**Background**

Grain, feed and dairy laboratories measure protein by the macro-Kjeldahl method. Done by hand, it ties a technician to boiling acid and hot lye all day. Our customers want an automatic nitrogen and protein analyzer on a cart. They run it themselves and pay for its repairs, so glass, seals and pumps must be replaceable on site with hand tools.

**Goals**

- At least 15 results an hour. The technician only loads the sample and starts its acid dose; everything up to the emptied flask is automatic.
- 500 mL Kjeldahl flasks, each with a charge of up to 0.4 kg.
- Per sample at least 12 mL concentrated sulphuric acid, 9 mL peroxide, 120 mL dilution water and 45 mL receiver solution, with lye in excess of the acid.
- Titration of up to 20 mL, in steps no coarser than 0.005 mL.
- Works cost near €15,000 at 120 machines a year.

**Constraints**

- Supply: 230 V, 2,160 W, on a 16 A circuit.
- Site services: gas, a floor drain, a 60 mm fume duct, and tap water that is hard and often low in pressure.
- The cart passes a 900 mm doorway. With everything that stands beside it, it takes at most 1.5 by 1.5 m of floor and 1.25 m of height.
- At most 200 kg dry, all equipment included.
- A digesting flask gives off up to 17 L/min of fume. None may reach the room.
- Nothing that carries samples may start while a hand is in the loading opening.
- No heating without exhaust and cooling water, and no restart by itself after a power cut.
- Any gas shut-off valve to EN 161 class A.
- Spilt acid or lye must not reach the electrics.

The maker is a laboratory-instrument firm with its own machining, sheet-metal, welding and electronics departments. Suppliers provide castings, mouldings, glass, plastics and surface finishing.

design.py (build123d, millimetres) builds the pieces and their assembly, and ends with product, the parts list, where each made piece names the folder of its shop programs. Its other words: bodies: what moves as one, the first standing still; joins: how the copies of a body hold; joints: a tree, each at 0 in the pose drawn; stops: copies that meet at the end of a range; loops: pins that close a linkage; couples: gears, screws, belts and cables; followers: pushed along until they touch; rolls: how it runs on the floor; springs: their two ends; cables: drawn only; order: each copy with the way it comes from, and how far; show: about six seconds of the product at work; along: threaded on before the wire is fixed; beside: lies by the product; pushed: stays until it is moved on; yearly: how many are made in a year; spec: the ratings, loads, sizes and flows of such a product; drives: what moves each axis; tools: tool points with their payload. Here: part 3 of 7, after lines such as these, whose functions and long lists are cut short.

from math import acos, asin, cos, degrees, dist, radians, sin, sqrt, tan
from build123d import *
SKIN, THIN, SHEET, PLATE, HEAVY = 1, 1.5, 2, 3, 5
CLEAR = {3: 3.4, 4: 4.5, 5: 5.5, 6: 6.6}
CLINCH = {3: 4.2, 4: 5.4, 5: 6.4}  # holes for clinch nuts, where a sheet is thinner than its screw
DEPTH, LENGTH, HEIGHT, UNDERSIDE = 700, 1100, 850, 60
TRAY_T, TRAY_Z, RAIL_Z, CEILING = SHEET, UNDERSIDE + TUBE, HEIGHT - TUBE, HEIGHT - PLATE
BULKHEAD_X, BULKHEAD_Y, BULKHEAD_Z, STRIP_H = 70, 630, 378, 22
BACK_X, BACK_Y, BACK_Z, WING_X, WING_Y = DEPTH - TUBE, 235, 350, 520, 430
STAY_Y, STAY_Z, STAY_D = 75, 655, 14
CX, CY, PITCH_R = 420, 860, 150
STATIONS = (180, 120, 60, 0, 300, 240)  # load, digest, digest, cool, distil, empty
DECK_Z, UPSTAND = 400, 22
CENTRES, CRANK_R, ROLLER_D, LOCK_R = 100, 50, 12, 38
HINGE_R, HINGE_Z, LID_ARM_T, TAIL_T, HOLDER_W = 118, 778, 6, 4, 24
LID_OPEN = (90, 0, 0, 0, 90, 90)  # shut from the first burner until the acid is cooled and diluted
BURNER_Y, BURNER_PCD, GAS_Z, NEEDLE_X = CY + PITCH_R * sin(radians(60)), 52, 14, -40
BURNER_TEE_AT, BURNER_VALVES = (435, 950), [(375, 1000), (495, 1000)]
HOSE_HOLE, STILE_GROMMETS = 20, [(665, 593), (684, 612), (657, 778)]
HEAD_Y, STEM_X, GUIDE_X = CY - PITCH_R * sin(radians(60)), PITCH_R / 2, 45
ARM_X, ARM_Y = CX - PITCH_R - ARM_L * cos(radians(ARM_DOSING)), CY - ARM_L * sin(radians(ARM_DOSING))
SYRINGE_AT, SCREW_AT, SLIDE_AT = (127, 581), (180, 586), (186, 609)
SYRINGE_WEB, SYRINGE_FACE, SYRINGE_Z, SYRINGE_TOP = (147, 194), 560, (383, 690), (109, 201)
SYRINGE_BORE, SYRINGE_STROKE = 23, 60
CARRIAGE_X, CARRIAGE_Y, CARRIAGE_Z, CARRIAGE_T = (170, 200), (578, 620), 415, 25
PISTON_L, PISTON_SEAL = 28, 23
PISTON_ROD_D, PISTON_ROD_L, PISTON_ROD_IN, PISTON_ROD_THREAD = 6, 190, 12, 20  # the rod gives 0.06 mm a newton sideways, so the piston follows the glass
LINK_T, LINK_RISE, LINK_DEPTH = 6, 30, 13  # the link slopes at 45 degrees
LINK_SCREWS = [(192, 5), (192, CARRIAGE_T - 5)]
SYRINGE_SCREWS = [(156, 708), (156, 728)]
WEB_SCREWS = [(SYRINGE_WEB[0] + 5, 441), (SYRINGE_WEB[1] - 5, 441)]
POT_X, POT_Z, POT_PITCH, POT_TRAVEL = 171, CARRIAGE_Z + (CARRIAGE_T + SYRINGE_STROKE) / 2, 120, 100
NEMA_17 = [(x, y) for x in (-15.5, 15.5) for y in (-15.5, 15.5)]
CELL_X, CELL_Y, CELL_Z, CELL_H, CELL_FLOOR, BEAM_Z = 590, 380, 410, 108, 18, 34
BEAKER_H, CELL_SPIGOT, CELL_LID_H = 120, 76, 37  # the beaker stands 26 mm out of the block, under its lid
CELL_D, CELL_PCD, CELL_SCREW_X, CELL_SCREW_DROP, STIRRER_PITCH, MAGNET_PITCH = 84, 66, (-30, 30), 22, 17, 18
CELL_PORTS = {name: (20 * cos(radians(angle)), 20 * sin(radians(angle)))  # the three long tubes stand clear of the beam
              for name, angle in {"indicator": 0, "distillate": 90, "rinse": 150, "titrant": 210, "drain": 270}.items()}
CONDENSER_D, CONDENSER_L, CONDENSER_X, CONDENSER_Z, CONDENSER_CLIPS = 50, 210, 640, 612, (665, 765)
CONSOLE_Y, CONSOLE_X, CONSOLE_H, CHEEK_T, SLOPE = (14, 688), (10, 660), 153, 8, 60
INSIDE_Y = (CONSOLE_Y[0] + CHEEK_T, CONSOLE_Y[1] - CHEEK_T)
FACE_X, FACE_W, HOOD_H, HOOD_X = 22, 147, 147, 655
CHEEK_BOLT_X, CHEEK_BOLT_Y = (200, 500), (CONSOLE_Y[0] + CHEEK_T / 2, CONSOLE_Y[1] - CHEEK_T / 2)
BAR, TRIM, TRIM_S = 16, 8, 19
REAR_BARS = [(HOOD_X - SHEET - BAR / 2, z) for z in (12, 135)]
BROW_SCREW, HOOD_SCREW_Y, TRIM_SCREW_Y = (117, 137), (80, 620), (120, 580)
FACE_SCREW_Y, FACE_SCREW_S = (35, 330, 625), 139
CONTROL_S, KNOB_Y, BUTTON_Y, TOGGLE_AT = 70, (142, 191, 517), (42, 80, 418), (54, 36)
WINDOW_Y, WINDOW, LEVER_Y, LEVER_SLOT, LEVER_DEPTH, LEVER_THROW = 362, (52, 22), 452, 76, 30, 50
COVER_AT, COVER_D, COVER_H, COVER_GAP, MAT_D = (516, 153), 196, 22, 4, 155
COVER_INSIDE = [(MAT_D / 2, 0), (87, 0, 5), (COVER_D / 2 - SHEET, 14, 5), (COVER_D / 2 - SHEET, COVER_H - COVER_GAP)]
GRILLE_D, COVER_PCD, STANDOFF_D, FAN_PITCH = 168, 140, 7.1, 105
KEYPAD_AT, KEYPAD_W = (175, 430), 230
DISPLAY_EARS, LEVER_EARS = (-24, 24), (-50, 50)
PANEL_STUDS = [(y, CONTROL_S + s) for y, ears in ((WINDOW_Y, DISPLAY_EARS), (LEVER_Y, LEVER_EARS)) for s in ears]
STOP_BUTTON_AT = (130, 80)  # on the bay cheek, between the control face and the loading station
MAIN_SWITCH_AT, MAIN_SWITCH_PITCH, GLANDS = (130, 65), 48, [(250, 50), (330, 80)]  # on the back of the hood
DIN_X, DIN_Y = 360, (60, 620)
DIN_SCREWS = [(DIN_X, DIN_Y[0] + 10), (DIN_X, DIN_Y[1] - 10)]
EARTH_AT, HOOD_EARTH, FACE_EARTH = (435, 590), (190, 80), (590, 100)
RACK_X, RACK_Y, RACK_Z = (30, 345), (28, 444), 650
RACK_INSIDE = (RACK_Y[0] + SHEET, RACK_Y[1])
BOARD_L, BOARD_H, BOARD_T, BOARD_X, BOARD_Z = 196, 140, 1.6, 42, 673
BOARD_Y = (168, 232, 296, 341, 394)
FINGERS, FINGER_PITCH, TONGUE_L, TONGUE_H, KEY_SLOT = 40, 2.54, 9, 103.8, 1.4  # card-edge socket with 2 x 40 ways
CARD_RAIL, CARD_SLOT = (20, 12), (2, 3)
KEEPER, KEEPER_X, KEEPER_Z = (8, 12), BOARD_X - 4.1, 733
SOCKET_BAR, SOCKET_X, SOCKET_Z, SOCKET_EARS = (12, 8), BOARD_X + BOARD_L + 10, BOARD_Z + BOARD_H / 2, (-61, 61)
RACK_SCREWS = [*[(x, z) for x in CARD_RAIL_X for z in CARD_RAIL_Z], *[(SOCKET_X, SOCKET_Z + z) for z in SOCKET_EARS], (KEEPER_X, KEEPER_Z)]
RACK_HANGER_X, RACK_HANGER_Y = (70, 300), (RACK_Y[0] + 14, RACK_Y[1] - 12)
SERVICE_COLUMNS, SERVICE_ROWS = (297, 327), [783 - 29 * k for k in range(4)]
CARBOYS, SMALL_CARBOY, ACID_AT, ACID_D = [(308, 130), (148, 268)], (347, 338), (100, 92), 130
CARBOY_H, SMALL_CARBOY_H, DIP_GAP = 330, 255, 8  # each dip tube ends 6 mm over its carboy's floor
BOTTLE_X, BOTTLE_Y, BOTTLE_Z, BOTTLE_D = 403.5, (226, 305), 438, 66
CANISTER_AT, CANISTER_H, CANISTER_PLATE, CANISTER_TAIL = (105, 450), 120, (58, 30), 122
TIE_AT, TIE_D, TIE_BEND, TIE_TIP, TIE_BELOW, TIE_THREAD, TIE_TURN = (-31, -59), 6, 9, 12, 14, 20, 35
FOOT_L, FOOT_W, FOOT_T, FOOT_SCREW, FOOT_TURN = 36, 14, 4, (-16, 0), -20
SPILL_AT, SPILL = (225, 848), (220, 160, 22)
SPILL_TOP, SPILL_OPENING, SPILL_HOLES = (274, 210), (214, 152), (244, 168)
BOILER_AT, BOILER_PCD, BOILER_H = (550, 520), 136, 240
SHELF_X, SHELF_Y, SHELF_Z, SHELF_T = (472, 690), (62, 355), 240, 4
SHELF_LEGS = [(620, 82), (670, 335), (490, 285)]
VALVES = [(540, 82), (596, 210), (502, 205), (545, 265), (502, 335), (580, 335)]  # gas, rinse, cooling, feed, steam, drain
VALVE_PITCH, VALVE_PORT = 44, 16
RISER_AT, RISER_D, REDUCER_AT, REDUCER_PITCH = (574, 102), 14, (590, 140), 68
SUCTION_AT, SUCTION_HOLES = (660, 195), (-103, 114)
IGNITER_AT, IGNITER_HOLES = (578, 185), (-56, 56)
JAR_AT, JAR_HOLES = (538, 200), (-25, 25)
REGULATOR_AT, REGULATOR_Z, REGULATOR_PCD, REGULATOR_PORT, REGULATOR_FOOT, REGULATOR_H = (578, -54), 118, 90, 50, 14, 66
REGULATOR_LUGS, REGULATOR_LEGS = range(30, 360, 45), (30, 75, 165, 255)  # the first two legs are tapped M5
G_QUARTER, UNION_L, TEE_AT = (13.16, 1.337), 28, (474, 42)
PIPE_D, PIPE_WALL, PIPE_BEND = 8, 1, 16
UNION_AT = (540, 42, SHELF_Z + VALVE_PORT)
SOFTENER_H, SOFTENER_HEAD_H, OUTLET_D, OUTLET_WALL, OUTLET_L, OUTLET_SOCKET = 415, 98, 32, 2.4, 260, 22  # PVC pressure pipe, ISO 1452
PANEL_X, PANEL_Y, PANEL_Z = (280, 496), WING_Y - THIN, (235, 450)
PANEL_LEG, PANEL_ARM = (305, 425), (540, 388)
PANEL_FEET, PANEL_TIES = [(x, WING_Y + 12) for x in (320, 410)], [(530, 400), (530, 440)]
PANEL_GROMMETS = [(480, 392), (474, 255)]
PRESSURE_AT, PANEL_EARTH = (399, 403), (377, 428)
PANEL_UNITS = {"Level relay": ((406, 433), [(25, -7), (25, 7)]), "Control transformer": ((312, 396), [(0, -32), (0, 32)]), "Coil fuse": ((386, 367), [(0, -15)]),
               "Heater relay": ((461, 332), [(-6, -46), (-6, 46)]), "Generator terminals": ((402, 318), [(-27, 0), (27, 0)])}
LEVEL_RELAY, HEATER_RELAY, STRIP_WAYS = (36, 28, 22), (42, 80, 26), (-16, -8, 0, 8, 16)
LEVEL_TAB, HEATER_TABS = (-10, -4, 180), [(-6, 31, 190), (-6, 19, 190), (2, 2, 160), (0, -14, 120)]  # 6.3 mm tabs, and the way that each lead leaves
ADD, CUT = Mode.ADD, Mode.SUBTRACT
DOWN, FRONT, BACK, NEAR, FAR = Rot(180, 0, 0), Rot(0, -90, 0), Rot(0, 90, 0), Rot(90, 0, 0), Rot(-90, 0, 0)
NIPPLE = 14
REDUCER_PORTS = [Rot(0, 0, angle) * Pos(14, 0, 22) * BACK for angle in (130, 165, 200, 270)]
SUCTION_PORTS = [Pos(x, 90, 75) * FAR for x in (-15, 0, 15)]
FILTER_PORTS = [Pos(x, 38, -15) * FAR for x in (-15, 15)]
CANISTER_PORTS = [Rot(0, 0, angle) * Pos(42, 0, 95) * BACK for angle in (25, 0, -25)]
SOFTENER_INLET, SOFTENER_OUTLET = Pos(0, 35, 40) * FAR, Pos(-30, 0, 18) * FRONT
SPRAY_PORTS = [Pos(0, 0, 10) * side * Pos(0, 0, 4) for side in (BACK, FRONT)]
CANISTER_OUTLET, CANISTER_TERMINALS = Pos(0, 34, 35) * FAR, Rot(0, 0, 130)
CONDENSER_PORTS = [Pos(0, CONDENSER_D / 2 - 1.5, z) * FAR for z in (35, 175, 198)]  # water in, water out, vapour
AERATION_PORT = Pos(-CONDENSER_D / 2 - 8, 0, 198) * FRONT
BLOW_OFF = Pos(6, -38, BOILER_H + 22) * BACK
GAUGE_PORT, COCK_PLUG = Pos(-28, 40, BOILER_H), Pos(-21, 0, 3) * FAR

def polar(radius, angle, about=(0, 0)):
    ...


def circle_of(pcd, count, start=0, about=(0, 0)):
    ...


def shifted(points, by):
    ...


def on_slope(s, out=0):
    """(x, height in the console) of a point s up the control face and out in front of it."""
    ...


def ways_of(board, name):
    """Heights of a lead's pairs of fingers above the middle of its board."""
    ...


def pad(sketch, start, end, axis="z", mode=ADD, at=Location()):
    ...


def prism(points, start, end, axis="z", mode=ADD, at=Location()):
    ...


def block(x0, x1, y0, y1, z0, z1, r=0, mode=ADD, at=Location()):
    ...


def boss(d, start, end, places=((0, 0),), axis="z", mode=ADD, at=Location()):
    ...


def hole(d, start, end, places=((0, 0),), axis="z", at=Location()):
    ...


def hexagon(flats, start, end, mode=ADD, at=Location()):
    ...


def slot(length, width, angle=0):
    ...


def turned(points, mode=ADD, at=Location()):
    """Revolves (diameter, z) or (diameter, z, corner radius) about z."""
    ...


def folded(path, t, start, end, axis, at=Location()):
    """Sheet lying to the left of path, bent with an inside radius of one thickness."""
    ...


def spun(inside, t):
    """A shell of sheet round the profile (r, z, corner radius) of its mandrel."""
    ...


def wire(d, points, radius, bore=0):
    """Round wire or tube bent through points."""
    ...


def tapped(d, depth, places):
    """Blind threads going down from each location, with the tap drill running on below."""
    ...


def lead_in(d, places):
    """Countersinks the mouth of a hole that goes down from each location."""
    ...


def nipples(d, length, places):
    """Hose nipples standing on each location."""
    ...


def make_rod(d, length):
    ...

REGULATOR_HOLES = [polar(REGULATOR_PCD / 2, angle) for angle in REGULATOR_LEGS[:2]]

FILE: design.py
# Titration

def make_syringe_frame():
    with BuildPart() as p:
        (low, high), (left, right), face, end = SYRINGE_Z, SYRINGE_WEB, SYRINGE_FACE, SLIDE_AT[1] + 8
        folded([(SCREW_AT[1], high), (face, high), (face, low), (end, low)], PLATE, left, right, "x")
        folded([(face + 10, high - PLATE), (BULKHEAD_Y, high - PLATE), (BULKHEAD_Y, high + 48)], PLATE, left, SYRINGE_TOP[1], "x")
        prism([(left, face + 10), (left, SYRINGE_AT[1] + 30), (SYRINGE_TOP[0], SYRINGE_AT[1] + 11, 6), (SYRINGE_TOP[0], face + 10, 6)], high - PLATE, high)
        prism([(left, face + 12), (SLIDE_AT[0] - 8, end), (left, end)], low, low + PLATE, mode=CUT)
        hole(CLINCH[5], BULKHEAD_Y - PLATE, BULKHEAD_Y, SYRINGE_SCREWS, "y")
        hole(22.3, high - PLATE, high, [SCREW_AT])  # NEMA 17 pilot
        hole(CLEAR[3], high - PLATE, high, shifted(NEMA_17, SCREW_AT))
        hole(10.4, high - PLATE, high, [SYRINGE_AT])
        hole(8.1, high - PLATE, high, [SLIDE_AT])
        hole(CLEAR[4], low, low + PLATE, [SLIDE_AT])
        hole(9, low, low + PLATE, [SCREW_AT])
        pad(slot(SYRINGE_STROKE + 10, 5, 90), face, face + PLATE, "y", CUT, Pos(POT_X, 0, POT_Z))
        hole(3, face, face + PLATE, circle_of(POT_PITCH, 2, 90, (POT_X, POT_Z)) + WEB_SCREWS, "y")
    return p.part


def make_slide_rod():
    with BuildPart() as p:
        boss(8, 0, SYRINGE_Z[1] - SYRINGE_Z[0] - PLATE - 0.5)
        tapped(4, 9, [DOWN])
    return p.part


def make_carriage():
    with BuildPart() as p:
        block(*CARRIAGE_X, *CARRIAGE_Y, 0, CARRIAGE_T)
        hole(8, 0, CARRIAGE_T, [SCREW_AT])  # M8 x 1 lead nut
        hole(12, 0, CARRIAGE_T, [SLIDE_AT])
        lead_in(12, [Pos(*SLIDE_AT, CARRIAGE_T)])
        tapped(4, 8, [Pos(x, CARRIAGE_Y[0], z) * NEAR for x, z in LINK_SCREWS])
    return p.part


def make_piston_link():
    with BuildPart() as p:
        tip, top = SYRINGE_AT[0] - PISTON_ROD_D / 2, CARRIAGE_T + LINK_RISE
        knee, heel = SYRINGE_AT[0] + LINK_RISE, SYRINGE_AT[0] + top - LINK_DEPTH
        prism([(tip, top), (tip, heel - tip), (heel, 0), (CARRIAGE_X[1], 0), (CARRIAGE_X[1], CARRIAGE_T), (knee, CARRIAGE_T, 6), (SYRINGE_AT[0], top)], -LINK_T, 0, "y")
        hole(CLEAR[4], -LINK_T, 0, LINK_SCREWS, "y")
        hole(4, -LINK_T, 0, [(POT_X, CARRIAGE_T / 2 - 0.5)], "y")  # the wiper's pin, and its set screw
        hole(3, 0, CARRIAGE_T / 2 - 0.5, [(POT_X, -LINK_T / 2)])
    return p.part


def make_stepper():
    with BuildPart() as p:
        block(-21, 21, -21, 21, 0, 40, 4)
        boss(22, -2, 0)
        block(-8, 8, -27, -21, 28, 38)  # keyed socket
        hole(8.1, -2, 20)
        hole(3, 0, 4.5, NEMA_17)
    return p.part


def make_lead_screw():
    with BuildPart() as p:
        end = SYRINGE_Z[0] - SYRINGE_Z[1]
        turned([(0, 20), (8, 20), (8, end + 5.2), (5, end + 5.2), (5, end - 44), (0, end - 44)])
    return p.part


def make_syringe_barrel():
    with BuildPart() as p:
        turned([(SYRINGE_BORE, -83), (SYRINGE_BORE + 2, -86), (28, -86), (28, 0), (10, 0), (10, 12), (2, 12), (2, -8), (SYRINGE_BORE, -8)])
    return p.part


def make_piston():
    with BuildPart() as p:
        top, d, root = PISTON_L, SYRINGE_BORE - 0.8, SYRINGE_BORE - 4.8  # its O-ring, squeezed by 20 %, centres it clear of the glass
        turned([(0, 0), (15, 0), (16, 0.5), (16, top - 14), (d, top - 14), (d, PISTON_SEAL - 2), (root, PISTON_SEAL - 2), (root, PISTON_SEAL + 2), (d, PISTON_SEAL + 2),
                (d, top - 1), (d - 1, top), (0, top)])
        tapped(PISTON_ROD_D, PISTON_ROD_IN + 2, [DOWN])
    return p.part


def make_refill_valve():
    with BuildPart() as p:
        turned([(10, 0), (28, 0), (28, 22), (24, 22), (24, 52, 2), (0, 52), (0, 16), (2, 16), (2, 9.2), (9, 9.2), (9, 8.5), (10, 8.5)])  # the barrel's end squeezes the O-ring by 20 %
        boss(6, -20, 20, [(0, 15)], "y")  # 1/4-28 ports
        hole(1.5, -20, 20, [(0, 15)], "y")
        hole(1, 10, 15)
    return p.part


def make_travel_pot():
    with BuildPart() as p:
        block(-4.5, 4.5, -7, 0, -POT_PITCH / 2 - 4, POT_PITCH / 2 + 4, 1)
        block(-2.1, 2.1, -5, 0, -POT_TRAVEL / 2 - 4, POT_TRAVEL / 2 + 4, mode=CUT)
        hole(CLEAR[3], -7, 0, circle_of(POT_PITCH, 2, 90), "y")
    return p.part


def make_pot_wiper():
    with BuildPart() as p:
        block(-2, 2, -4.9, -0.5, -4, 4)
        boss(3, -1, 17, axis="y")
    return p.part


def make_cell_bracket():
    with BuildPart() as p:
        wall = WING_Y - CELL_Y
        folded([(wall, -34), (wall, 0), (-42, 0)], PLATE, -44, 44, "x")
        hole(8.4, -PLATE, 0)
        hole(CLEAR[3], -PLATE, 0, circle_of(STIRRER_PITCH, 2))
        hole(CLEAR[4], -PLATE, 0, circle_of(CELL_PCD, 2))
        hole(CLINCH[5], wall - PLATE, wall, [(x, -CELL_SCREW_DROP) for x in CELL_SCREW_X], "y")
    return p.part


def make_optical_block():
    with BuildPart() as p:
        spigot, top = CELL_SPIGOT - 0.4, CELL_H + 4
        turned([(36, 0), (CELL_D - 1, 0), (CELL_D, 0.5), (CELL_D, CELL_H), (spigot, CELL_H), (spigot, top - 0.5), (spigot - 1, top), (62, top), (61, top - 0.5),
                (61, CELL_FLOOR), (0, CELL_FLOOR), (0, CELL_FLOOR - 3), (36, CELL_FLOOR - 3)])
        hole(12, -42, 42, [(0, BEAM_Z)], "x")
        tapped(4, 10.5, [Pos(*q) * DOWN for q in circle_of(CELL_PCD, 2)])
    return p.part


def make_cell_lid():
    with BuildPart() as p:
        roof = CELL_LID_H - 5
        turned([(CELL_SPIGOT + 1, 0), (CELL_D, 0), (CELL_D, CELL_LID_H - 1), (CELL_D - 2, CELL_LID_H), (0, CELL_LID_H), (0, roof), (CELL_SPIGOT, roof), (CELL_SPIGOT, 0.5)])
        hole(6.5, roof, CELL_LID_H, [at for name, at in CELL_PORTS.items() if name != "rinse"])
        hole(6, roof, CELL_LID_H, [CELL_PORTS["rinse"]])
    return p.part


def make_rinse_jet():
    with BuildPart() as p:  # washes the beaker down whenever a flask is rinsed
        boss(6, -12, 0)
        block(-5, 5, -5, 5, 0, 15, 1)
        nipples(6, NIPPLE, SPRAY_PORTS)
        hole(7, 6, 13)
        hole(1.5, -12, 6)
    return p.part


def make_beaker():
    with BuildPart() as p:
        turned([(0, 0), (60, 0, 4), (60, BEAKER_H - 6), (67, BEAKER_H), (64, BEAKER_H), (57, BEAKER_H - 5.5), (57, 1.5, 2.5), (0, 1.5)])
    return p.part


def make_optic():
    with BuildPart() as p:
        turned([(0, -9), (12, -9), (12, 0), (16, 0), (16, 14), (7, 18), (0, 18)])
    return p.part


def make_stirrer_motor():
    with BuildPart() as p:
        turned([(0, -42), (25, -42, 1), (25, 0), (7, 0), (7, 2), (4.1, 2), (4.1, -8), (0, -8)])
        hole(3, -6, 0, circle_of(STIRRER_PITCH, 2))
    return p.part


def make_magnet_rotor():
    with BuildPart() as p:
        turned([(4, 0), (29, 0), (30, 0.5), (30, 8), (4, 8)])
        hole(6.1, 0, 8, circle_of(MAGNET_PITCH, 2))
        hole(3, -15, 0, [(0, 4)], "y")
    return p.part


def make_stir_bar():
    with BuildPart() as p:
        turned([(0, -13), (7, -13, 3), (7, 13, 3), (0, 13)], at=BACK)
    return p.part


def make_condenser():
    with BuildPart() as p:
        d, top, bead = CONDENSER_D, CONDENSER_L, CONDENSER_CLIPS[1] + 7 - CONDENSER_Z
        turned([(4, 0), (6, 0), (6, 14), (d, 20, 4), (d, top, 4), (0, top), (0, top - 2), (d - 4, top - 2, 2), (d - 4, top - 20), (8, top - 22), (8, 22), (4, 18)])
        turned([(d - 1, bead), (d + 5, bead), (d + 5, bead + 3), (d - 1, bead + 3)])  # hangs on the upper clip
        turned([(11, 24), (d - 4, 24), (d - 4, top - 25), (11, top - 25)], CUT)
        nipples(8, NIPPLE, CONDENSER_PORTS[:2])
        nipples(12, NIPPLE, CONDENSER_PORTS[2:])
        boss(15, -9.5, 0, at=AERATION_PORT)
        hole(10, -12, 0, at=AERATION_PORT)
    return p.part


def make_boiler():
    with BuildPart() as p:
        top = BOILER_H
        turned([(0, 0), (152, 0), (152, 3), (114, 3), (114, 110), (118, 110), (118, 125), (114, 125), (114, top - 10), (124, top - 10), (124, top), (0, top)])
        turned([(0, 6), (108, 6), (108, top - 8), (0, top - 8)], CUT)
        boss(12, top, top + 22, [(35, 0), (0, 35)])  # steam and feed
        hole(7, top - 10, top + 22, [(35, 0), (0, 35)])
        boss(18, top, top + 35, [(0, -38)])  # safety valve and vacuum breaker
        nipples(10, NIPPLE, [BLOW_OFF])
        nipples(6, NIPPLE, [GAUGE_PORT])
        hole(3, -10, 0, at=GAUGE_PORT)
        block(-48, -8, -20, 20, top, top + 28, 4)  # terminals, thermostat and cut-out
        hole(CLEAR[5], 0, 3, circle_of(BOILER_PCD, 3, 60))
    return p.part


# Controls of the steam generator

def make_generator_panel():
    with BuildPart() as p:
        (left, right), (low, high), (end, under) = PANEL_X, PANEL_Z, PANEL_ARM
        folded([(PANEL_Y, low), (PANEL_Y, TRAY_Z), (WING_Y + 22, TRAY_Z)], THIN, *PANEL_LEG, "x")
        prism([(left, low, 6), (right, low, 6), (right, under, 4), (end, under, 6), (end, high, 6), (left, high, 6)], PANEL_Y, WING_Y, "y")
        hole(CLEAR[4], TRAY_Z, TRAY_Z + THIN, PANEL_FEET)
        for d, places in ((CLEAR[4], PANEL_TIES), (HOSE_HOLE, PANEL_GROMMETS), (12.3, [PRESSURE_AT]), (4, [PANEL_EARTH]),
                          (CLINCH[4], [q for at, screws in PANEL_UNITS.values() for q in shifted(screws, at)])):
            hole(d, PANEL_Y, WING_Y, places, "y")
    return p.part


def unit_base(name):
    """A unit's base, with an ear for each of its screws."""
    screws = PANEL_UNITS[name][1]
    xs, ys = zip((0, 0), *screws)
    block(min(xs) - 6, max(xs) + 6, min(ys) - 6, max(ys) + 6, 0, PLATE, 3)
    hole(CLEAR[4], 0, PLATE, screws)


def on_tab(tab, z):
    return Pos(*tab[:2], z) * Rot(0, 0, tab[2])


def blade(mode=ADD, at=Location()):
    """A tab 6.3 x 0.8, IEC 61210."""
    block(-3.15, 3.15, -0.4, 0.4, 0, 8, mode=mode, at=at)


def make_level_relay():
    with BuildPart() as p:
        x, y, high = LEVEL_RELAY[0] / 2, LEVEL_RELAY[1] / 2, LEVEL_RELAY[2]
        unit_base("Level relay")
        block(-x, x, -y, y, 0, 6, 2)
        block(1 - x, x - 1, 1 - y, y - 1, 6, high, 2)
        boss(9, high, high + 3, [(8, 3)])  # sensitivity
        block(3, 13, 2.5, 3.5, high + 1.5, high + 3, mode=CUT)
        blade(at=on_tab(LEVEL_TAB, high))
    return p.part


def make_heater_relay():
    with BuildPart() as p:
        x, y, high = HEATER_RELAY[0] / 2, HEATER_RELAY[1] / 2, HEATER_RELAY[2]
        unit_base("Heater relay")
        block(-x, x, -y, y, 0, high - 8, 2)
        block(5 - x, x - 9, 2 - y, y - 2, high - 8, high, 2)
        for z in range(-34, -21, 4):  # cooling slots over the coil
            block(-12, 8, z - 1, z + 1, high - 2, high, mode=CUT)
        for tab in HEATER_TABS:
            blade(at=on_tab(tab, high))
    return p.part


def make_flag_terminal():
    with BuildPart() as p:
        block(-4.5, 4.5, -2, 2, 0, 10, 1)
        boss(5, 0, 12, [(0, 7)], "x")
        blade(CUT)
    return p.part


def make_pressure_switch():
    with BuildPart() as p:
        turned([(0, -20), (6, -20), (6, -10), (12, -10), (12, 0), (24, 0), (24, 6), (28, 7), (28, 12), (25, 13), (25, 22, 2), (17, 22), (17, 19), (10, 19), (10, 24, 1), (0, 24)])
        block(-5, 5, -0.6, 0.6, 22, 24, mode=CUT)  # setting screw
        hole(3, -20, 0)
    return p.part


def make_control_transformer():
    with BuildPart() as p:  # EI 48
        unit_base("Control transformer")
        block(-20, 20, -24, 24, PLATE, 24, 1)
        block(-11, 11, -16, 16, 24, 33, 4)
        for x in (-12, 12):  # cheeks of the bobbin, with the terminals
            block(x - 2, x + 2, -17, 17, 24, 36)
    return p.part


def make_coil_fuse():
    with BuildPart() as p:
        unit_base("Coil fuse")
        block(-9, 9, -8, 8, 0, 16, 2)
        turned([(0, 16), (11, 16), (10, 22, 1), (0, 22)])
        block(-6, 6, -0.6, 0.6, 20.5, 22, mode=CUT)
    return p.part


def make_generator_terminals():
    with BuildPart() as p:
        unit_base("Generator terminals")
        block(-20, 20, -9, 9, 0, 11)
        for x in STRIP_WAYS:
            block(x - 3, x + 3, -8, 8, 11, 16, 2)
            hole(4, 12, 16, [(x, -4), (x, 4)])
    return p.part


# Console

BROW = [on_slope(131, -SHEET), (108, 112), (126, 129), (126, HOOD_H - SHEET), (111, HOOD_H - SHEET), on_slope(163, -SHEET)]
CHEEK_SCREWS = [BROW_SCREW, on_slope(TRIM_S, TRIM / 2), *REAR_BARS]
MAIN_SWITCH_HOLES = circle_of(MAIN_SWITCH_PITCH * sqrt(2), 4, 45)
FACE = Plane((FACE_X, 0, HEIGHT), x_dir=(0, -1, 0), z_dir=(-sin(radians(SLOPE)), 0, cos(radians(SLOPE)))).location


def on_face(y, s=CONTROL_S, out=0):
    return FACE * Pos(-y, s, out)


def make_cheek():
    with BuildPart() as p:
        front, back = CONSOLE_X
        prism([(front, 0), (back, 0), (back, CONSOLE_H, 3), (front + CONSOLE_H / tan(radians(SLOPE)), CONSOLE_H, 3)], -CHEEK_T / 2, CHEEK_T / 2, "y")
        hole(CLEAR[4], -CHEEK_T, CHEEK_T, CHEEK_SCREWS, "y")
        tapped(4, 12, [Pos(x, 0) * DOWN for x in CHEEK_BOLT_X])
    return p.part


def make_bay_cheek():
    with BuildPart() as p:
        add(make_cheek())
        hole(16.3, -CHEEK_T, CHEEK_T, [STOP_BUTTON_AT], "y")
    return p.part


def bar_ends(x=0, z=0):
    return [Pos(x, INSIDE_Y[0], z) * NEAR, Pos(x, INSIDE_Y[1], z) * FAR]


def make_brow_bar():
    with BuildPart() as p:
        prism(BROW, *INSIDE_Y, "y")
        tapped(4, 12, bar_ends(*BROW_SCREW))
        tapped(4, 8, [Pos(0, 0, -HEIGHT) * on_face(y, FACE_SCREW_S, -SHEET) for y in FACE_SCREW_Y])
    return p.part


def make_rear_bar():
    with BuildPart() as p:
        block(-BAR / 2, BAR / 2, *INSIDE_Y, -BAR / 2, BAR / 2)
        tapped(4, 12, bar_ends())
        tapped(4, 8, [Pos(BAR / 2, y) * BACK for y in HOOD_SCREW_Y])
    return p.part


def make_trim_bar():
    with BuildPart() as p:
        block(-TRIM / 2, TRIM / 2, *INSIDE_Y, -TRIM / 2, TRIM / 2)
        tapped(4, 12, bar_ends())
        tapped(3, 4.8, [Pos(0, y, -TRIM / 2) * DOWN for y in TRIM_SCREW_Y])
    return p.part


def make_control_plate():
    with BuildPart() as p:
        block(0.3 - INSIDE_Y[1], -0.3 - INSIDE_Y[0], 2, FACE_W - 0.5, -SHEET, 0)
        hole(10.3, -SHEET, 0, [(-y, CONTROL_S) for y in KNOB_Y])
        hole(16.3, -SHEET, 0, [(-y, CONTROL_S) for y in BUTTON_Y])
        hole(12.3, -SHEET, 0, [(-TOGGLE_AT[0], TOGGLE_AT[1])])
        block(-WINDOW[0] / 2, WINDOW[0] / 2, -WINDOW[1] / 2, WINDOW[1] / 2, -SHEET, 0, 1, CUT, Pos(-WINDOW_Y, CONTROL_S))
        pad(slot(LEVER_SLOT, 4.5, 90), -SHEET, 0, mode=CUT, at=Pos(-LEVER_Y, CONTROL_S))
        hole(CLEAR[4], -SHEET, 0, [(-y, FACE_SCREW_S) for y in FACE_SCREW_Y])
        hole(CLEAR[3], -SHEET, 0, [(-y, TRIM_S) for y in TRIM_SCREW_Y])
        hole(3, -SHEET, 0, [(-y, s) for y, s in PANEL_STUDS])
        hole(4, -SHEET, 0, [(-FACE_EARTH[0], FACE_EARTH[1])])
    return p.part


def make_hood():
    with BuildPart() as p:
        top, back = (HOOD_H - SHEET, HOOD_H), (HOOD_X - SHEET, HOOD_X)
        folded([(HOOD_X, 1), (HOOD_X, HOOD_H), on_slope(HOOD_H / sin(radians(SLOPE))), on_slope(FACE_W)], SHEET, INSIDE_Y[0] + 0.3, INSIDE_Y[1] - 0.3, "y")
        hole(114, *top, [COVER_AT])
        hole(CLEAR[4], *top, circle_of(FAN_PITCH * sqrt(2), 4, 45, COVER_AT) + circle_of(COVER_PCD, 4, 0, COVER_AT))
        hole(CLEAR[4], *back, [(y, z) for y in HOOD_SCREW_Y for _, z in REAR_BARS], "x")
        hole(16.3, *back, GLANDS, "x")
        hole(44, *back, [MAIN_SWITCH_AT], "x")
        hole(CLEAR[4], *back, shifted(MAIN_SWITCH_HOLES, MAIN_SWITCH_AT), "x")
        hole(4, *back, [HOOD_EARTH], "x")
    return p.part


def make_vent_cover():
    with BuildPart() as p:
        spun(COVER_INSIDE, SHEET)
    return p.part


def make_vent_grille():
    with BuildPart() as p:  # carries the mat and guards the fan
        boss(GRILLE_D, 0, SHEET)
        with BuildSketch():
            for y in range(-54, 55, 9):
                with Locations((0, y)):
                    SlotOverall(2 * round(sqrt((COVER_PCD / 2 - 9) ** 2 - y ** 2)), 6)
        extrude(amount=SHEET, mode=CUT)
        hole(STANDOFF_D, 0, SHEET, circle_of(COVER_PCD, 4))
    return p.part


def make_vent_mat():
    return make_rod(MAT_D - 1, SHEET)


def make_fan():
    with BuildPart() as p:
        block(-60, 60, -60, 60, -25, 0, 6)
        turned([(44, -22), (114, -22), (114, 0), (44, 0)], CUT)
        hole(32, -25, -22, circle_of(79, 6))
        hole(CLEAR[4], -25, 0, circle_of(FAN_PITCH * sqrt(2), 4, 45))
    return p.part


def make_knob():
    with BuildPart() as p:
        turned([(18, 0), (24, 0), (24, 7), (22, 19), (20, 20), (0, 20), (0, 15), (5.9, 15), (5.9, 6), (18, 6)])  # the shaft's knurl bites into the bore
    return p.part


def make_potentiometer():
    with BuildPart() as p:
        turned([(0, -20), (22, -20), (22, -SHEET), (10, -SHEET), (10, 5), (6, 5), (6, 15), (0, 15)])
    return p.part


def make_push_button():
    with BuildPart() as p:
        block(-11, 11, -9.5, 9.5, 0, 4, 1)
        block(-8.5, 8.5, -7, 7, 4, 10, 1)
        boss(16, -28, 0)
    return p.part


def make_toggle():
    with BuildPart() as p:
        turned([(0, -24), (12, -24), (12, 0), (17, 0), (16, 3), (10, 3), (9, 8), (0, 8)])
        turned([(0, 3), (3.5, 3), (5.5, 24, 2), (0, 24)], at=Rot(-15, 0, 0))
    return p.part


def make_panel_cap(d, high, flutes=0):
    """Fuse holder or lamp on an M12 body."""
    with BuildPart() as p:
        turned([(0, -30), (12, -30), (12, 0), (d + 2, 0), (d + 2, 3), (d, 3), (d - 1, high, 2), (0, high)])
        if flutes:
            hole(3, 5, high, circle_of(d + 1, flutes, 10))
    return p.part


def ears(places):
    pad(slot(places[1] - places[0] + 10, 10, 90), -SHEET - PLATE, -SHEET)
    hole(CLEAR[3], -SHEET - PLATE, -SHEET, [(0, s) for s in places])


def make_display():
    with BuildPart() as p:
        block(-34, 34, -18, 18, -30, -SHEET, 2)
        ears(DISPLAY_EARS)
        block(0.2 - WINDOW[0] / 2, WINDOW[0] / 2 - 0.2, 0.2 - WINDOW[1] / 2, WINDOW[1] / 2 - 0.2, -SHEET, -1, 1)
    return p.part


def make_lever_switch():
    with BuildPart() as p:
        prism([(-44, -SHEET), (-44, -14), (-20, -LEVER_DEPTH - 16), (20, -LEVER_DEPTH - 16), (44, -14), (44, -SHEET)], -14, 14, "x")
        ears(LEVER_EARS)
        prism([(-40, 0), (-12, -LEVER_DEPTH - 12), (12, -LEVER_DEPTH - 12), (40, 0)], -1.6, 1.6, "x", CUT)
        hole(5.1, -8, 8, [(0, -LEVER_DEPTH)], "x")
    return p.part


def make_dosing_lever():
    with BuildPart() as p:
        prism([(-6, -6, 4), (6, -6, 4), (12, 44, 3), (-33, 75, 2), (-39, 69, 2), (-8, 36)], -1.5, 1.5, "x")
        boss(5, -7.9, 7.9, axis="x")
    return p.part


def make_stop_button():
    with BuildPart() as p:
        turned([(0, -36), (16, -36), (16, 0), (24, 0), (24, 6), (14, 6), (14, 12), (32, 12), (32, 22, 6), (0, 22)])
    return p.part


def make_main_switch():
    with BuildPart() as p:
        block(-32, 32, -32, 32, 0, 4, 4)
        turned([(0, -50), (43, -50), (43, 4), (48, 4), (46, 16, 2), (0, 16)])
        block(-21, 21, -5, 5, 16, 30, 3)
        hole(6, -5, 5, [(-13, 23)], "y")  # for a padlock
        hole(CLEAR[4], 0, 4, MAIN_SWITCH_HOLES)
    return p.part


def make_gland():
    with BuildPart() as p:
        turned([(10, -8), (16, -8), (16, 0), (15.2, 3.5), (15.2, 5.5), (21.2, 5.5), (21.2, 19), (15.2, 25), (10, 25)])
        hexagon(19, 0, 3.5)
        hole(10, 0, 3.5)
    return p.part


def make_din_rail():
    with BuildPart() as p:  # EN 60715, 35 x 7.5
        half = [(13.5, 0), (13.5, 6.5), (17.5, 6.5), (17.5, 7.5), (12.5, 7.5), (12.5, 1)]
        prism(half + [(-x, z) for x, z in half[::-1]], *DIN_Y, "y")
        hole(CLEAR[4], 0, 1, shifted(DIN_SCREWS, (-DIN_X, 0)))
    return p.part


def make_din_unit(unit):
    _, width, length, high = unit
    with BuildPart() as p:
        half = [(17, 4), (length / 2, 4), (length / 2, 0.7 * high), (23, 0.7 * high), (23, high)]
        prism(half + [(-x, z) for x, z in half[::-1]], -width / 2, width / 2, "y")
        prism([(-17, 4), (17, 4), (17, 6.5), (17.5, 6.5), (17.5, 7.5), (-17.5, 7.5), (-17.5, 6.5), (-17, 6.5)], -width / 2, width / 2, "y", CUT)
        hole(5, 0.7 * high - 5, 0.7 * high, [(s * (length / 2 - 6), y - width / 2) for s in (-1, 1) for y in range(6, width - 4, 10)])  # terminals
    return p.part


KEYPAD_PROFILE = [(0, 30), (0, 42), (8, 66, 3), (97, 68), (137, 111, 3), (274, 109, 4), (308, 42), (308, 30)]
KEY_DECK = Plane((8, 0, 66), x_dir=(89, 0, 2), z_dir=(-2, 0, 89)).location
KEY_SLOPE = Plane((97, 0, 68), x_dir=(40, 0, 43), z_dir=(-43, 0, 40)).location


def make_keypad_case():
    with BuildPart() as p:
        half = KEYPAD_W / 2
        prism(KEYPAD_PROFILE, -half, half, "y")
        chamfer([e for f in p.faces().filter_by(Axis.Y) for e in f.edges() if e.center().Z > 31], 2)
        prism([(9, 6, 3), (294, 6, 3), (305, 30), (2, 30)], 1.5 - half, half - 1.5, "y")
        boss(18, 0, 6, [(x, y) for x in (35, 270) for y in (25 - half, half - 25)])
        block(175, 235, 20, 95, 107, 112, 3, CUT)  # paper hatch
        block(150, 151, -half, half, 109.5, 112, mode=CUT)  # seam of the printer's cover
        for y in (-half, half - 2.5):  # seam between the shells
            block(0, 308, y, y + 2.5, 29, 30, mode=CUT)
        boss(16, 275, 312, [(-80, 84)], "x")  # cable boot
    return p.part


def make_keypad_fascia():
    with BuildPart() as p:
        prism([(16, 66.2), (97, 68), (132, 105.65), (131.3, 106.3), (96.6, 69), (16, 67.2)], 9 - KEYPAD_W / 2, KEYPAD_W / 2 - 9, "y")
    return p.part


def make_keypad_keys():
    with BuildPart() as p:
        block(0, 72, 0, 95, 0, 1)
        with BuildSketch(Plane.XY.offset(1)):
            with Locations((36, 47.5)), GridLocations(18, 19, 4, 5):
                Rectangle(16, 17)
        extrude(amount=8, taper=12)
    return p.part


def make_keypad_window():
    with BuildPart() as p:
        block(14, 40, -88, -15, 0, 1.5, 2)
    return p.part


def make_printer_flap():
    with BuildPart() as p:
        block(6, 50, 12, 90, 0, 5, 2)
        block(33, 50, 22, 80, 2, 5, mode=CUT)
        boss(7, 5, 9, [(18, 62)])
    return p.part


def make_ramrod():
    with BuildPart() as p:
        turned([(0, 0), (19, 0, 3), (19, 46), (28, 46), (28, 52), (6, 52), (6, 315), (0, 315)], at=BACK)
        hole(3, -10, 10, [(28, 0)], "y", Rot(-30, 0, 0))
        with Locations(Pos(325, 0, 0) * NEAR):
            Torus(11.5, 2.5)
    return p.part


# Card rack

def make_service_panel():
    with BuildPart() as p:
        folded([(26, CEILING), (0, CEILING), (0, RACK_Z)], SHEET, RACK_X[0], RACK_X[1] - 6, "x")
        folded([(RACK_X[1] - 10, 0), (RACK_X[1], 0), (RACK_X[1], 60)], SHEET, RACK_Z, RAIL_Z, "z")
        block(RACK_X[1] - SHEET, RACK_X[1], 34, 60, STAY_Z - 11, RACK_Z)
        hole(16.3, 0, SHEET, [(SERVICE_COLUMNS[0], SERVICE_ROWS[k]) for k in (0, 2, 3)], "y")
        hole(12.3, 0, SHEET, [(SERVICE_COLUMNS[0], SERVICE_ROWS[1])] + [(SERVICE_COLUMNS[1], z) for z in SERVICE_ROWS], "y")
        hole(CLEAR[4], 0, SHEET, RACK_SCREWS, "y")
        hole(CLINCH[4], CEILING - SHEET, CEILING, [(x, RACK_HANGER_Y[0] - RACK_Y[0]) for x in RACK_HANGER_X])
        hole(CLEAR[6], RACK_X[1] - SHEET, RACK_X[1], [(STAY_Y - RACK_Y[0], STAY_Z)], "x")
    return p.part


def make_rack_wall():
    with BuildPart() as p:
        folded([(SHEET, RACK_Z - 16), (SHEET, CEILING), (-24, CEILING)], SHEET, RACK_X[0] + 2, RACK_X[1] - 25, "x")
        hole(CLEAR[4], 0, SHEET, RACK_SCREWS, "y")
        hole(CLINCH[4], CEILING - SHEET, CEILING, [(x, RACK_HANGER_Y[1] - RACK_Y[1]) for x in RACK_HANGER_X])
    return p.part


def rack_bar(width, high):
    block(-width / 2, width / 2, *RACK_INSIDE, -high / 2, high / 2)
    tapped(4, 10, [Pos(0, RACK_INSIDE[0]) * NEAR, Pos(0, RACK_INSIDE[1]) * FAR])


def make_card_rail():
    with BuildPart() as p:
        (width, high), (gap, deep) = CARD_RAIL, CARD_SLOT
        rack_bar(width, high)
        for y in BOARD_Y:
            block(-width, width, y - gap / 2, y + gap / 2, high / 2 - deep, high, mode=CUT)
        tapped(3, 7, [Pos(-width / 2, y, -1) * FRONT for y in BOARD_Y])
    return p.part


def make_card_keeper():
    with BuildPart() as p:
        rack_bar(*KEEPER)
    return p.part


def make_socket_bar():
    with BuildPart() as p:
        rack_bar(*SOCKET_BAR)
        hole(3, -SOCKET_BAR[0], SOCKET_BAR[0], [(y, 0) for y in BOARD_Y], "x")
    return p.part


def make_card_socket():
    with BuildPart() as p:
        face, mouth = SOCKET_BAR[0] / 2, BOARD_X + BOARD_L + 1 - SOCKET_X
        block(mouth, face, -4.6, 4.6, -55, 55)
        block(face, face + 3, -4.6, 4.6, SOCKET_EARS[0] - 4, SOCKET_EARS[1] + 4)
        floor, half = mouth + TONGUE_L - 0.7, BOARD_T / 2 + 0.1
        prism([(mouth, -2), (mouth + 1.2, -half), (floor, -half), (floor, half), (mouth + 1.2, half), (mouth, 2)], -TONGUE_H / 2 - 0.2, TONGUE_H / 2 + 0.2, mode=CUT)
        hole(CLEAR[3], face, face + 3, [(0, z) for z in SOCKET_EARS], "x")
    return p.part


def make_coding_key():
    with BuildPart() as p:
        floor = BOARD_X + BOARD_L + TONGUE_L + 0.3 - SOCKET_X
        block(floor - 7, floor, -BOARD_T / 2 - 0.1, BOARD_T / 2 + 0.1, -0.4, 0.4)
    return p.part


def make_board(name):
    with BuildPart() as p:  # the slot in its tongue fits the coding key of its own socket only
        middle, tip = -BOARD_H / 2, BOARD_L + TONGUE_L
        low, high, key = middle - TONGUE_H / 2, middle + TONGUE_H / 2, middle - ways_of(name, "key")[0]
        prism([(0, -BOARD_H), (BOARD_L, -BOARD_H), (BOARD_L, low, 1), (tip, low), (tip, high), (BOARD_L, high, 1), (BOARD_L, 0), (0, 0)], 0, BOARD_T)
        pad(slot(2 * (TONGUE_L - 1), KEY_SLOT), 0, BOARD_T, mode=CUT, at=Pos(tip, key))
    return p.part


# Vessels and utilities

def make_carboy(d, shoulder):
    with BuildPart() as p:
        neck = shoulder + d / 4
        turned([(0, 0), (d, 0, 16), (d, shoulder + 8, 28), (46, neck), (46, neck + 5), (54, neck + 5, 2), (54, neck + 16, 2), (46, neck + 16),
                (46, neck + 40), (0, neck + 40)])
        for side in (-1, 1):
            wire(9, [(side * 18, 0, neck + 10), (side * 0.32 * d, 0, neck + 6), (side * 0.36 * d, 0, shoulder + 10)], 12)
        turned([(0, 2), (d - 4, 2, 14), (d - 4, shoulder + 6.5, 26), (40, neck - 1.5), (40, neck + 40), (0, neck + 40)], CUT)
    return p.part


def make_carboy_cap(carboy_h):
    with BuildPart() as p:
        turned([(46, -22), (52, -22), (52, 5, 4), (16, 5), (16, 12), (10, 12), (10, 24), (7, 24), (7, DIP_GAP - carboy_h), (10, DIP_GAP - carboy_h), (10, 0), (46, 0)])
        hole(2, 0, 5, [(14, 0)])  # vent
        hole(3, -18, 5, circle_of(53, 20, 9))  # grip flutes
    return p.part


SIDE_NECK = (38, -26)

def make_acid_bottle():
    with BuildPart() as p:
        turned([(0, 0), (ACID_D, 0, 10), (ACID_D, 188, 36), (34, 215), (34, 232), (0, 232)])
        boss(28, 170, 219, [SIDE_NECK])
        turned([(0, 4), (ACID_D - 6, 4, 7), (ACID_D - 6, 186, 33), (26, 213), (26, 232), (0, 232)], CUT)
        hole(20, 165, 219, [SIDE_NECK])
    return p.part


def make_stopper(plug):
    with BuildPart() as p:
        turned([(6.2, -12), (plug, -12), (plug, 0), (plug + 6, 0), (plug + 6, 24), (40, 24), (40, 42, 3), (6.2, 42)])
        hole(3, 24, 42, circle_of(41.5, 24))  # grip flutes
    return p.part


def make_small_bottle():
    with BuildPart() as p:
        turned([(0, 0), (BOTTLE_D, 0, 7), (BOTTLE_D, 92, 16), (30, 104), (30, 110), (34, 110), (34, 126, 2), (6.5, 126), (6.5, 123), (26, 123), (26, 102),
                (BOTTLE_D - 3, 90.5, 14), (BOTTLE_D - 3, 1.5, 6), (0, 1.5)])
    return p.part


def make_canister():
    with BuildPart() as p:
        turned([(0, 0), (90, 0, 6), (90, CANISTER_H - 14), (96, CANISTER_H - 14), (96, CANISTER_H), (60, CANISTER_H), (60, CANISTER_H - 4), (84, CANISTER_H - 4), (84, 3, 4), (0, 3)])
        nipples(10, NIPPLE, CANISTER_PORTS)
    return p.part


def make_canister_motor():
    with BuildPart() as p:
        turned([(0, -90), (20, -90), (20, -4), (60, -4), (60, 0), (74, 0), (74, 8), (66, 10), (66, 16), (72, 18), (72, 90), (74, 90), (74, 100, 5), (0, 102)])
        nipples(10, NIPPLE, [CANISTER_OUTLET])
        block(30, 48, -7, 7, 16, 70, 2, at=CANISTER_TERMINALS)
    return p.part


def make_canister_bracket():
    with BuildPart() as p:
        head, tail = CANISTER_PLATE
        lean, end = degrees(asin((head - tail) / CANISTER_TAIL)), (0, CANISTER_TAIL)
        with BuildSketch():
            with BuildLine():
                front = CenterArc((0, 0), head, 180 - lean, 180 + 2 * lean)
                back = CenterArc(end, tail, lean, 180 - 2 * lean)
                Line(front @ 1, back @ 0)
                Line(back @ 1, front @ 0)
            make_face()
        extrude(amount=PLATE)
        hole(74.3, 0, PLATE)
        block(-6, 6, 30, 50, 0, PLATE, 2, CUT)  # notches pass the outlet and the terminal board
        block(30, 49, -8, 8, 0, PLATE, 2, CUT, CANISTER_TERMINALS)
        hole(CLEAR[6], 0, PLATE, [end, (-TIE_AT[0], -TIE_AT[1])])
    return p.part


def make_canister_tie():
    with BuildPart() as p:  # a hook bolt: its nut under the tray draws the bracket down on the canister
        tip, span = CANISTER_H + PLATE, 2 * TIE_BEND
        with BuildLine(Plane.XZ):
            Line((0, -TIE_BELOW), (0, tip + TIE_TIP))
            CenterArc((TIE_BEND, tip + TIE_TIP), TIE_BEND, 180, -180)
            Line((span, tip + TIE_TIP), (span, tip))
        with BuildSketch(Plane.XY.offset(-TIE_BELOW)):
            Circle(TIE_D / 2)
        sweep()
    return p.part


def make_tie_foot():
    with BuildPart() as p:  # keeps the tie upright while its nut is slack
        pad(slot(FOOT_L, FOOT_W), 0, FOOT_T, at=Pos(FOOT_SCREW[0] / 2, 0))
        hole(TIE_D + 0.3, 0, FOOT_T)
        hole(CLEAR[4], 0, FOOT_T, [FOOT_SCREW])
    return p.part


def make_spill_tray():
    with BuildPart() as p:
        x, y, high = SPILL[0] / 2, SPILL[1] / 2, SPILL[2]
        block(-x, x, -y, y, 0, high, 8)
        block(THIN - x, x - THIN, THIN - y, y - THIN, THIN, high, 8 - THIN, CUT)
    return p.part


def make_spill_top():
    with BuildPart() as p:  # the tray is carried by it, and its lip keeps a spill from slopping over
        with BuildSketch():
            RectangleRounded(*SPILL_TOP, 1)
            RectangleRounded(*SPILL_OPENING, 1, mode=CUT)
            with GridLocations(*SPILL_HOLES, 2, 2):
                Circle(4, mode=CUT)
        extrude(amount=PLATE)
    return p.part


def make_waste_can():
    with BuildPart() as p:
        block(-60, 60, -75, 75, 0, 250, 20)
        fillet(p.edges().group_by(Axis.Z)[-1], 15)
        boss(56, 250, 270)
        block(-58, 58, -73, 73, 2, 238, 18, CUT)
        hole(50, 230, 270)
    return p.part


def make_leak_probe():
    with BuildPart() as p:
        block(-8, 30, -10, 10, 0, 4, 3)
        block(8, 30, -10, 10, 4, 16, 3)
        hole(CLEAR[4], 0, 4)
    return p.part


SHELF_SCREWS = [q for at in VALVES for q in circle_of(VALVE_PITCH, 2, 0, at)] + circle_of(REDUCER_PITCH, 2, 110, REDUCER_AT) + shifted([(0, y) for y in SUCTION_HOLES], SUCTION_AT)


def make_valve_shelf():
    with BuildPart() as p:
        block(*SHELF_X, *SHELF_Y, -SHELF_T, 0, 3)
        hole(CLEAR[6], -SHELF_T, 0, SHELF_LEGS)
        hole(4, -SHELF_T, 0, SHELF_SCREWS)
        hole(10.4, -SHELF_T, 0, [RISER_AT])
    return p.part


def make_valve_body():
    with BuildPart() as p:
        block(-27, 27, -8, 8, 0, 3, 4)
        block(-12, 12, -12, 12, 3, 32, 3)
        boss(16, -18, 18, [(0, VALVE_PORT)], "y")
        hole(5, -18, 18, [(0, VALVE_PORT)], "y")
        hole(CLEAR[4], 0, 3, circle_of(VALVE_PITCH, 2))
        for start in (-18, 10):
            hole(PIPE_D, start, start + 8, [(0, VALVE_PORT)], "y")
    return p.part


def make_valve_coil():
    with BuildPart() as p:
        turned([(0, 0), (33, 0, 2), (33, 38, 2), (12, 38), (12, 43), (0, 43)])
        hexagon(14, 38, 42)
        block(12, 22, -7, 7, 8, 26, 2, at=Rot(0, 0, -35))  # cover of the winding's ends
    return p.part


def make_reducer():
    with BuildPart() as p:
        pad(slot(REDUCER_PITCH + 12, 14, 110), 0, 3)
        turned([(0, 3), (32, 3), (32, 36), (54, 40), (54, 54, 3), (36, 60), (28, 108, 5), (0, 108)])
        hole(CLEAR[4], 0, 3, circle_of(REDUCER_PITCH, 2, 110))
        nipples(8, NIPPLE, REDUCER_PORTS)
    return p.part


def make_suction_pump():
    with BuildPart() as p:
        block(-22, 22, -110, 121, 0, 3, 5)
        block(-16, 16, -80, 80, 3, 36, 3)
        turned([(0, -92), (76, -92, 10), (76, -30), (72, -30), (72, 92, 8), (0, 92)], at=Pos(0, 0, 64) * FAR)
        hole(CLEAR[4], 0, 3, [(0, y) for y in SUCTION_HOLES])
        nipples(8, NIPPLE, SUCTION_PORTS)
    return p.part


def make_igniter():
    with BuildPart() as p:
        block(-42, 42, -63, 63, 0, 3, 4)
        block(-42, 42, -44, 44, 3, 92, 5)
        for x in range(-35, 36, 10):
            block(x - 1.5, x + 1.5, -49, -44, 3, 60)
        boss(18, -56, -44, [(22, 76)], "y")
        hole(CLEAR[4], 0, 3, [(0, y) for y in IGNITER_HOLES])
    return p.part


def make_line_filter():
    with BuildPart() as p:
        turned([(6, -34), (8, -34), (8, -20), (22, -18), (28, 14), (32, 14), (32, 19), (8, 21), (8, 34), (6, 34)])
        for angle in range(15, 360, 45):  # ribs
            prism([(10, -15), (12.3, -15), (15, 14), (10, 14)], -0.6, 0.6, "y", at=Rot(0, 0, angle))
    return p.part


def make_gas_elbow():
    with BuildPart() as p:  # a tee, whose capped leg catches dirt and condensate
        boss(14, 0, 32, at=Rot(0, 0, 180))
        hexagon(15, 0, 8)
        hexagon(15, 32, 43)
        boss(12, 0, 10, [(0, 20)], "x")
        hexagon(14, 9, 16, at=Pos(0, 0, 20) * BACK)
        hole(PIPE_D, 35, 43)
        hole(PIPE_D, 8, 16, [(0, 20)], "x")
        hole(6, 3, 35)
        hole(5, 0, 8, [(0, 20)], "x")
    return p.part


def make_union_elbow():
    with BuildPart() as p:
        reach = VALVES[0][1] - 10 - UNION_AT[1]
        turned([(0, -8), (13, -8), (13, 7, 4), (0, 7)])
        hexagon(14, -18, -8)
        boss(PIPE_D, 0, reach, axis="y")
        hole(PIPE_D, -18, -8)
        hole(6, -8, 4)
        hole(5, 0, reach, axis="y")
    return p.part


def make_pipe(points):
    with BuildPart() as p:
        wire(PIPE_D, [tuple(Vector(q) - Vector(points[0])) for q in points], PIPE_BEND, PIPE_D - 2 * PIPE_WALL)
    return p.part


def make_regulator():
    with BuildPart() as p:
        r = REGULATOR_PCD / 2
        turned([(0, -8), (30, -8), (36, 6), (76, 13), (92, 13), (92, 18), (89, 18), (89, 19.5), (92, 19.5), (92, 25), (58, 26), (56, 36), (68, 36), (68, 41), (44, 43),
                (42, REGULATOR_H), (0, REGULATOR_H)], at=Rot(0, 0, 100))
        boss(24, -REGULATOR_PORT, REGULATOR_PORT, axis="x")
        for angle in REGULATOR_LUGS:  # each lug has its screw, and a rib up to the spring's dome
            spoke = Rot(0, 0, angle)
            boss(11, 12, 27, [(r, 0)], at=spoke)
            boss(7, 27, 30, [(r, 0)], at=spoke)
            block(r - 0.5, r + 0.5, -4, 4, 28.5, 30, mode=CUT, at=spoke)
            prism([(20, 24), (r - 4, 24), (r - 4, 30), (35, 42), (20, 47)], -2, 2, "y", at=spoke)
        boss(10, -REGULATOR_FOOT, 12, [polar(r, angle) for angle in REGULATOR_LEGS])
        hole(5, -REGULATOR_FOOT, 0, REGULATOR_HOLES)
        for side in (FRONT, BACK):
            block(-13, 13, -13, 13, REGULATOR_PORT - 12, REGULATOR_PORT, 4, at=side)
            hole(G_QUARTER[0], REGULATOR_PORT - 12, REGULATOR_PORT, at=side)  # G1/4
    return p.part


def make_regulator_union():
    with BuildPart() as p:
        turned([(0, -9), (G_QUARTER[0], -9), (G_QUARTER[0], 0), (14, 0), (14, UNION_L), (0, UNION_L)])
        hexagon(19, 0, 8)
        hexagon(17, 14, UNION_L - 2)
        hole(6, -9, UNION_L)
        hole(PIPE_D, UNION_L - 8, UNION_L)
    return p.part


def make_regulator_cap():
    with BuildPart() as p:
        turned([(0, 0), (44, 0), (44, 7, 2), (0, 7)])
    return p.part


def make_filter_head():
    with BuildPart() as p:
        turned([(0, 0), (92, 0), (92, -30), (58, -30), (58, -178, 6), (0, -178)])
        hole(5, -15, 0, [(x, 0) for x in JAR_HOLES])
        nipples(10, NIPPLE, FILTER_PORTS)
    return p.part


def make_filter_bowl():
    with BuildPart() as p:
        turned([(90, 0), (86, -165, 20), (0, -165), (0, -161), (78, -161, 16), (82, 0)])
    return p.part


def make_booster():
    with BuildPart() as p:
        turned([(0, 0), (140, 0), (140, 14), (104, 24), (96, 40), (96, 215), (122, 222), (122, 236), (116, 240), (116, 350), (0, 350)])
        for z in range(70, 150, 18):  # stage joints
            turned([(93, z), (98, z), (98, z + 2), (93, z + 2)], CUT)
        for z in (168, 190):  # coupling guard
            hole(6, z, z + 17, circle_of(96, 24))
        boss(7, 14, 222, circle_of(110, 4, 60))
        for angle in range(-120, 121, 15):  # the motor's fins
            block(56, 64, -1.5, 1.5, 244, 350, at=Rot(0, 0, angle))
        block(-98, -50, -20, 50, 245, 330, 6)
        boss(26, -85, 85, [(0, 32)], "y")  # G1/2 ports
    return p.part


def make_booster_cowl():
    with BuildPart() as p:
        turned([(0, 0), (138, 0), (138, 64, 12), (30, 64), (28, 67), (0, 67)])
        hole(12, 60, 64, circle_of(90, 14) + circle_of(52, 8))
    return p.part


def make_softener():
    with BuildPart() as p:
        turned([(0, 0), (100, 0), (100, 12), (76, 20), (76, SOFTENER_H, 5), (0, SOFTENER_H)])
        nipples(10, NIPPLE, [SOFTENER_INLET])
    return p.part


def make_softener_head():
    with BuildPart() as p:
        top, floor, bore = SOFTENER_HEAD_H, SOFTENER_HEAD_H - OUTLET_SOCKET, OUTLET_D - 2 * OUTLET_WALL
        turned([(bore, 0), (56, 0), (56, 76, 6), (42, 80), (42, top), (OUTLET_D + 0.1, top), (OUTLET_D + 0.1, floor), (bore, floor)])
    return p.part


def make_softener_elbow():
    with BuildPart() as p:
        turned([(0, -OUTLET_SOCKET), (40, -OUTLET_SOCKET), (40, 38, 6), (0, 38)])
        boss(24, -20, 0, at=SOFTENER_OUTLET)
        nipples(10, NIPPLE, [SOFTENER_OUTLET])
        hole(OUTLET_D + 0.1, -OUTLET_SOCKET, 0)
        hole(OUTLET_D - 2 * OUTLET_WALL, 0, 32)
        hole(7, -20, 0, at=SOFTENER_OUTLET)
    return p.part


# Places

AXIS, DRIVE, PIVOT = Pos(CX, CY), Pos(CX + CENTRES, CY), Pos(ARM_X, ARM_Y)
SPOKES = [AXIS * Rot(0, 0, angle) for angle in STATIONS]
HINGES = [spoke * Pos(HINGE_R, 0, HINGE_Z) for spoke in SPOKES]
LIDS = [hinge * Rot(0, -angle, 0) for hinge, angle in zip(HINGES, LID_OPEN)]
BURNERS = [Pos(CX + x, BURNER_Y, DECK_Z) * Rot(0, 0, -90) for x in (-STEM_X, STEM_X)]
VALVE_PLACES = [Pos(*q, SHELF_Z) for q in VALVES] + [Pos(*q, TRAY_Z) for q in BURNER_VALVES]
